Hi, I'd like us to make a reusable micro cuvette with a lid for UV-visible spectrophotometers. Our lab customers often have only a few drops of sample, and an ordinary cell wants well over a millilitre before the beam is covered. With ours, 0.4 ml should be enough for a reading, whether the instrument's beam sits 8.5 or 15 mm above the holder floor. It has to work from 220 nm in the UV up through the visible. People's methods assume a 10 mm light path, so keep that, within 1%. Light that misses the sample mustn't spoil the reading.

It goes into normal cuvette holders, so the outside is the standard 12.5 mm square and 45 mm tall, for pockets of 12.65 to 13 mm. The holder's spring can drag on it with up to 2 N. The instrument's cover shuts 55 mm above the holder floor, and the lid has to stay on under it. People fill the cell with ordinary lab pipettes, whose tips are about 1 mm across at the end. It will see water, alcohols, solvents and most acids (not hydrofluoric), and some labs will autoclave the open cell at 121 °C. The lid only needs to keep dust out and slow evaporation during a run. It doesn't have to be liquid-tight, but it should lift off with less than 1 N, so nobody jerks the sample out.

We expect to sell about 5,000 a year. I'd like to make one for about 30 dollars, lid included, so please don't spend money on surfaces that do nothing for the measurement. How and where it gets made is up to you.

---

## What 0.4 ml has to cover

The high beam sets the volume. I allow 5 mm of liquid above the beam's centre, so the surface must stand 20 mm above the foot. With a floor 2.5 mm thick, that is 17.5 mm of liquid. The path is fixed at 10 mm, so only the chamber's width is free:

0.4 ml = 400 mm³; 400 / (17.5 × 10) = 2.29 mm at most.

| Way to save sample | At the 15 mm beam | Verdict |
|---|---|---|
| Full chamber, 10 × 10 mm | 1.75 ml | Far too much |
| 10 mm wide, path cut to 2 mm | 0.35 ml | Absorbance falls to a fifth; breaks the 10 mm path |
| Floor raised close under the high beam | Less liquid | Blocks the 8.5 mm beam |
| Slit 1 mm wide, 10 mm path | 0.18 ml | No room for a 1 mm pipette tip; half the light of a 2 mm slit |
| **Slit 2 mm wide, 10 mm path** | **0.35 ml** | Chosen |

The low beam needs 11 mm of liquid, or 0.22 ml.

## Letting light through, and keeping the rest out

Ordinary glass absorbs too much at 220 nm, and the clear plastics that pass it don't bear all the solvents, so the windows are UV-grade quartz glass. The walls and base are quartz glass too: the whole body then expands nearly as one in the autoclave and in the furnace.

The slit is flanked by two solid walls of black quartz glass, each 5.25 mm thick. Their edges under the windows are lapped but not polished, and stay hazy once fused. With clear walls, light that misses the slit would have to cross two such faces, so much of it would be scattered, but some would still go straight to the detector and make a sample read too low. If that stray light were only 1% of what a blank lets through the slit, a true absorbance of 2 would read −log((0.01 + 0.01) / 1.01) = 1.70. Black walls absorb it. They cost more and put a second glass into the seams, so their seams with the clear plates have to be tested in the furnace and the autoclave.

## Making the path come out at 10 mm

A slot 2 mm wide and over 35 mm deep can't be polished inside, so the body is built from plates. The question is which plates set the path.

| Layout | What sets the path | Verdict |
|---|---|---|
| Windows between the walls | Where two loose windows settle in the furnace | Hard to hold |
| Windows over the edges of walls and base | The width of the walls and base | Chosen |

The walls and base are fused first into a U, round a removable 2 mm spacer. Both sides of the U are then lapped as one to 9.98 mm. Two fired films of 0.01 mm bring the path to 10.00 mm. I hold it to ±0.05 mm, or 0.5%.

The windows are 1.25 mm thick, since (12.5 − 10) / 2 = 1.25. Grinding them thinner after fusing would spoil their polish, so the stack must fit the pocket by itself: 10.05 + 2 × 1.27 = 12.59 mm at worst if each window is held to ±0.02 mm. That clears a 12.65 mm pocket.

## Eight seams without adhesive

Adhesive would face solvents, acids and the autoclave. Bonding polished faces directly gives clear seams, but every seam face then needs an optical polish. Quartz frit, a fine powder fired in the seam, needs no more than lapping on the walls and base. The seams stay hazy, which helps to scatter the light outside the slit. The cost aim settles this: only the two windows are polished.

Loads are small. If the smallest seam, window to base, carried all of the holder's drag, the stress would be 2 N / (12.5 × 2.5 mm) = 0.06 MPa.

## Getting a pipette into a 2 mm slit

A slit open straight to the rim is a poor target and leaves air little room to escape. Each wall is therefore bevelled at 30° from upright, which leaves a land of 1.25 mm at the rim, or 1.05 mm once its outer edge is eased. The funnel is 4 / tan 30° = 6.9 mm deep. At 15° it would take 14.9 mm of height. The slit below is 35.6 mm high and holds 35.6 × 10 × 2 = 0.71 ml.

Before easing, the land is as wide as a window is thick, so the mouth is 10 mm square and the lid fits in any quarter turn. Outer edges are eased by 0.2 mm against chipping. So are the windows' inner edges across the mouth, where tip and lid strike.

## A lid that can't split the cell

A tight stopper would hold better, but it is dangerous here. PTFE grows by about 0.13 mm per metre per kelvin: a 9.6 mm plug warmed by 100 K grows 0.12 mm, while the quartz hardly moves. A wedged plug would push the seams apart.

The lid is loose instead. A 12.5 mm square flange, 2.7 mm thick, rests on the rim. A plug 9.6 mm square at its root leaves 0.2 mm a side. It tapers at 30° to 6.5 mm over its 2.7 mm height, so it enters with about 1.8 mm of lead-in a side. The flange reaches the rim before the taper can bind. The lid's volume is about 0.60 cm³, so it weighs 1.3 g, or 0.013 N.

A flat quartz cover would also resist the chemicals, but it has nothing to centre it and can chip the rim.

## Pieces, and how to make 5,000 sets

| Piece | Count | Material | Process | What it asks of the shape |
|---|---|---|---|---|
| Base | 1 | Quartz glass | Diced from plate; top lapped | Plain block, 12.5 × 10 × 2.5 mm |
| Side wall | 2 | Black quartz glass | Bar sawn from plate, bevelled, ground and lapped | One section throughout; a land, no feather edge |
| Window | 2 | Quartz glass | Cut from plate, lapped, polished on both faces | Plain rectangle; edged after fusing |
| Lid | 1 | PTFE | Milled from sintered sheet, several at a time, then tumbled | All cuts from the plug's side; 5.4 mm high, from 6 mm sheet |

PTFE doesn't flow in an injection mould, and this volume suits milling nested lids. The plates are cut with grinding stock, so the fused body can be ground flush. No finished parts are bought, only clear and black quartz plate, frit and PTFE sheet.

## Order of assembly

1. Put frit on the walls' feet, stand them on the base against the spacer, and fire the U.
2. Grind and lap both sides of the U to 9.98 mm.
3. Add frit and the back window, then the front window; fire under a weight and anneal.
4. Cover the windows, grind sides, foot and rim flush and matt, and ease the edges.
5. Wash, leak-test, and gauge path and outside.
6. Try the lid in the mouth.

## Check against the brief

| Target | Verdict |
|---|---|
| Reading from 0.4 ml | Met: 0.35 ml at the 15 mm beam, 0.22 ml at 8.5 mm |
| From 220 nm through the visible | To be tested on finished cells; the material suits it |
| 10 mm path within 1% | 10.00 mm by design, held to ±0.05 mm; to be tested by gauging each cell |
| Stray light | Black walls absorb light that misses the slit; to be tested on finished cells |
| 12.5 mm square, 45 mm tall, standard pockets | Drawn at 12.5 × 12.5 × 45 mm. Pocket fit met across the windows: 12.59 mm at worst, against 12.65 mm. Not yet shown across the ground sides, which need a tolerance before release; the outside is gauged |
| Spring drag of 2 N | 0.06 MPa at the smallest seam; bond strength to be tested |
| Under a cover at 55 mm | Met: 47.7 mm with the lid on |
| Filling with a 1 mm tip | The tip's end fits the slit with 0.5 mm a side; filling without trapped air to be tested |
| Chemicals and 121 °C | Materials suit both; seams to be tested |
| Dust and evaporation | To be tested |
| Lid lifts with under 1 N | Met dry, at 0.013 N; to be tested with a wet rim |
| 5,000 a year | Processes chosen for it; capacity to be tested |
| About 30 dollars | Not costed; frit seams, matt walls, plain plates and nested lids serve it, but black side walls add cost |

The trade-offs I accept:

- The black walls absorb whatever misses the slit, so a beam much wider than 2 mm loses signal. I accept the lost signal, but not stray light, which is still to be tested.
- The lid is held by its weight alone. A knock can shift it, and vapour can escape.
- Capillary action keeps the last drop in the slit, so the cell needs rinsing and blowing dry.
- Hot strong alkali and hot phosphoric acid attack quartz and must stay out.

design.py (build123d, millimetres) builds the pieces and their assembly, and ends with product, the parts list, where each made piece names the folder of its shop programs. Its other words: bodies: what moves as one, the first standing still; joins: how the copies of a body hold; joints: a tree, each at 0 in the pose drawn; after: joints that move first; loose: taken away before the rest moves; stops: copies that meet at the end of a range; order: each copy with the way it comes from, and how far; show: about six seconds of the product at work; yearly: how many are made in a year; spec: the ratings, loads, sizes and flows of such a product; turn: leaves its place by turning.

FILE: design.py
"""Micro quartz cuvette, 10 mm path, 2 mm slit, 0.7 ml, with a loose PTFE lid."""
import math

from build123d import *

# Cell: five quartz plates, fused with quartz frit on lapped faces, which stay hazy. The beam runs along y.
SIDE = 12.5  # standard cuvette: goes into a cuvette holder of 12.65 to 13
HEIGHT = 45  # standard cuvette
PATH = 10  # standard cuvette: between the windows
SLIT = 2
MOUTH = 10
BASE_H = 2.5
FUNNEL_ANGLE = 30  # from upright
EASE = 0.2  # on the fused cell's outer edges, against chipping
FRIT = 0.01  # fired film in each seam, drawn as part of the walls and base
WINDOW_T = (SIDE - PATH) / 2
WALL_H = HEIGHT - BASE_H
WALL_T = (SIDE - SLIT) / 2
RIM = (SIDE - MOUTH) / 2
FUNNEL_H = (WALL_T - RIM) / math.tan(math.radians(FUNNEL_ANGLE))

# Lid: the flange rests on the rim, and the plug centres it without wedging.
FLANGE_H = 2.7
FLANGE_R = 0.5
FLANGE_EASE = 0.1  # the edge as tumbled
PLUG_PLAY = 0.2  # a side, between the plug's root and the mouth
PLUG = MOUTH - 2 * PLUG_PLAY
PLUG_H = 2.7
PLUG_R = 0.8
PLUG_ANGLE = FUNNEL_ANGLE
LID_H = FLANGE_H + PLUG_H
LID_YAW = 4
LID_AWAY = 19.2
LID_AT = Vector(-LID_AWAY, 0, 0).rotate(Axis.Z, LID_YAW / 2)
LID_PLACE = Location(LID_AT, (0, 0, LID_YAW))

LYING = (Align.CENTER, Align.CENTER, Align.MIN)


def make_base():
    """Floor of the slit and foot of the cell."""
    with BuildPart() as base:
        Box(SIDE, PATH, BASE_H, align=LYING)
        chamfer(base.edges().filter_by(Axis.Y).group_by(Axis.Z)[0], EASE)
    return base.part


def make_side_wall():
    """One side of the slit and funnel, lying on its outer face; its width is the light path."""
    with BuildPart() as wall:
        with BuildSketch(Plane.XZ):
            Polygon((0, 0), (WALL_H, 0), (WALL_H, RIM), (WALL_H - FUNNEL_H, WALL_T), (0, WALL_T), align=None)
        extrude(amount=PATH / 2, both=True)
        chamfer(wall.edges().group_by(Axis.Z)[0].sort_by(Axis.X)[-1], EASE)
    return wall.part


def make_window():
    """Polished plate, lying on its inner face, rim toward +y; the edges on seams stay square."""
    with BuildPart() as window:
        Box(SIDE, HEIGHT, WINDOW_T, align=LYING)
        chamfer(window.edges().group_by(Axis.Z)[-1], EASE)
        # The eased edges of rim and foot run straight on from the walls and the base
        with BuildSketch() as outline:
            Rectangle(SIDE, HEIGHT)
            chamfer(outline.vertices(), EASE)
        extrude(amount=WINDOW_T, mode=Mode.INTERSECT)
        # The inner edge is eased across the mouth, where tip and plug strike it
        with BuildSketch(Plane.YZ):
            with Locations((HEIGHT / 2, 0)):
                RegularPolygon(EASE, 4)
        extrude(amount=MOUTH / 2, both=True, mode=Mode.SUBTRACT)
    return window.part


def make_lid():
    """Square flange with a tapered plug, plug up."""
    with BuildPart() as lid:
        with BuildSketch():
            RectangleRounded(SIDE, SIDE, FLANGE_R)
        extrude(amount=FLANGE_H)
        chamfer(lid.edges().group_by(Axis.Z)[0], FLANGE_EASE)
        with BuildSketch(Plane.XY.offset(FLANGE_H)):
            Rectangle(PLUG, PLUG)
        extrude(amount=PLUG_H, taper=PLUG_ANGLE)
        fillet(lid.edges().group_by(Axis.Z)[-2], PLUG_R)
    return lid.part


if __name__ == "__main__":
    wall, window = make_side_wall(), make_window()
    assembly = Compound(children=[
        Location((0, 0, 0)) * make_base(),  # Base-1
        Location((SIDE / 2, 0, BASE_H), (0, -90, 0)) * wall,  # Side wall-1
        Location((-SIDE / 2, 0, BASE_H), (180, 90, 0)) * wall,  # Side wall-2
        Location((0, -PATH / 2, HEIGHT / 2), (90, 0, 0)) * window,  # Window-1
        Location((0, PATH / 2, HEIGHT / 2), (90, 180, 0)) * window,  # Window-2
        LID_PLACE * make_lid(),  # Lid-1
    ])

# The lid is free: no pin or guide ties it to the cell. It goes straight down into the mouth, in any quarter turn,
# and straight up out of it (slide). The turn is only the hand's way from the bench, well clear of the rim
CLEAR = 2 * PLUG_H  # from the rim to the flange, while the lid is carried
CELL = ["Base-1", "Side wall-1", "Side wall-2", "Window-1", "Window-2"]
FROSTED = "#dcdde2 frosted quartz"
BLACK = "#1c1c1f black quartz"  # black right through, to absorb light that misses the slit
LID_GRIP = list((LID_PLACE * Pos(0, -SIDE / 2, FLANGE_H / 2)).position)
CELL_GRIP = [SIDE / 2, 0, HEIGHT - FUNNEL_H]
LID_N, CELL_N, SAMPLE_N = 0.013, 0.13, 0.007  # weights
CARRY = [[0, 0.4 * LID_N], [65, LID_N], [155, 0], [180, -0.4 * LID_N]]  # the lid's weight along the hand's way
TIP_N = 0.1  # a light touch of the pipette tip on a bevel
DRAG_N = 1  # of the holder's spring on a matt side
POCKET = 30

product = {
    "name": "Micro quartz cuvette with PTFE lid",
    "yearly": 5000,
    "pieces": {
        "Base": {"folder": "base", "material": "quartz glass", "finish": FROSTED},
        "Side wall": {"folder": "side_wall", "material": "quartz glass", "finish": BLACK},
        "Window": {"folder": "window", "material": "quartz glass", "finish": "clear"},  # its narrow edges are matt
        "Lid": {"folder": "lid", "material": "PTFE", "finish": "white plastic"},
    },
    "bodies": {"cell": CELL, "lid": ["Lid-1"]},
    "joins": [  # eight seams, fused with quartz frit in the furnace, no adhesive
        *[[f"Side wall-{i}", "Base-1", "weld"] for i in (1, 2)],
        *[[f"Window-{i}", other, "weld"] for i in (1, 2) for other in ("Base-1", "Side wall-1", "Side wall-2")],
    ],
    "joints": [
        {"name": "lid", "type": "turn-slide", "on": "cell", "moves": "lid", "loose": True,
         "at": list((LID_AT + (0, 0, HEIGHT + FLANGE_H)) / 2), "axis": [0, 0, 1],
         "about": list(Vector(0, 1, 0).rotate(Axis.Z, LID_YAW / 2)),
         "range": {"slide": [0, CLEAR], "turn": [0, 180]}, "after": {"lid.slide": CLEAR, "lid.turn": 180}},
    ],
    "stops": [{"joint": "lid.slide", "at": 0, "between": ["Lid-1", "Side wall-1"]}],
    "order": [
        # The U is fused round a spacer as thick as the slit, then lapped as one, so each window lies on one plane
        {"group": "U", "steps": [
            {"put": ["Base-1"]},
            {"put": ["Side wall-1", "Side wall-2"], "from": [0, 0, 1], "travel": 10},
        ]},
        {"put": ["@U"]},
        {"put": ["Window-2"], "from": [0, 1, 0], "travel": 10},
        {"put": ["Window-1"], "from": [0, -1, 0], "travel": 10},
        {"put": ["Lid-1"], "from": [0, 0, 1], "travel": 10},
    ],
    "show": [
        {"move": {"lid.slide": CLEAR}, "seconds": 0.6},
        {"move": {"lid.turn": 180}, "seconds": 1.6},
        {"move": {"lid.slide": 0}, "seconds": 1},
        {"move": {"lid.slide": CLEAR}, "seconds": 1},
        {"move": {"lid.turn": 0}, "seconds": 1.2},
        {"move": {"lid.slide": 0}, "seconds": 0.6},
    ],
    "spec": {
        "size": [None, None, HEIGHT],
        "grams": 14,
        "mates": [["Window-1", "cuvette"]],
        "wetted": [*CELL, "Lid-1"],  # the lid by splash and vapour only: it is a dust cover and no seal
        # Any acid but hydrofluoric and hot phosphoric, and bleach only as a short rinse
        "meets": ["water", "ethanol", "solvents", "acids", "bleach", "autoclave"],
        "range_c": [-20, 250],
        "acts": [
            {"act": "lift", "mate": "bench", "grip": "Side wall-1", "at": CELL_GRIP, "by": [],
             "from": 0, "to": HEIGHT, "curve": [[0, CELL_N], [HEIGHT, CELL_N]], "source": "worked"},
            {"act": "lower a pipette tip into the funnel", "mate": "tip 200", "from": 0, "to": FUNNEL_H,
             "hold": "Side wall-1", "at": [0, 0, HEIGHT], "by": ["the tip sliding down a bevel"],
             "curve": [[0, 0], [FUNNEL_H, TIP_N]], "source": "estimated"},
            {"act": "carry the lid over the mouth, plug down", "joint": "lid.turn", "from": 0, "to": 180,
             "grip": "Lid-1", "at": LID_GRIP, "hold": "Side wall-1", "by": [], "curve": CARRY, "source": "worked"},
            {"act": "lower the lid straight onto the rim", "joint": "lid.slide", "from": CLEAR, "to": 0,
             "grip": "Lid-1", "at": LID_GRIP, "hold": "Side wall-1", "by": [],
             "curve": [[CLEAR, -LID_N], [0, -LID_N]], "source": "worked"},
            {"act": "put the cell into the holder", "mate": "cuvette holder", "from": 0, "to": POCKET,
             "grip": "Side wall-1", "at": CELL_GRIP, "by": ["drag of the holder's spring"],
             "curve": [[0, -CELL_N], [5, DRAG_N - CELL_N], [POCKET, DRAG_N - CELL_N]], "source": "estimated"},
            {"act": "draw the cell from the holder", "mate": "cuvette holder", "from": 0, "to": POCKET,
             "grip": "Side wall-1", "at": CELL_GRIP, "by": ["drag of the holder's spring"],
             "curve": [[0, DRAG_N + CELL_N], [POCKET - 5, DRAG_N + CELL_N], [POCKET, CELL_N]], "source": "estimated"},
            {"act": "lift the lid straight off", "joint": "lid.slide", "from": 0, "to": CLEAR,
             "grip": "Lid-1", "at": LID_GRIP, "hold": "Side wall-1", "by": [],
             "curve": [[0, LID_N], [CLEAR, LID_N]], "source": "worked"},
            {"act": "carry the lid to the bench, plug up", "joint": "lid.turn", "from": 180, "to": 0,
             "grip": "Lid-1", "at": LID_GRIP, "hold": "Side wall-1", "by": [],
             "curve": [[angle, -force] for angle, force in CARRY[::-1]], "source": "worked"},
            # The hand then tips the cell until the slit drains over a bevel
            {"act": "lift the cell to pour it out", "mate": "bench", "from": 0, "to": HEIGHT,
             "grip": "Side wall-1", "at": CELL_GRIP, "by": ["weight of the sample"],
             "curve": [[0, CELL_N + SAMPLE_N], [HEIGHT, CELL_N + SAMPLE_N]], "source": "worked"},
        ],
    },
}
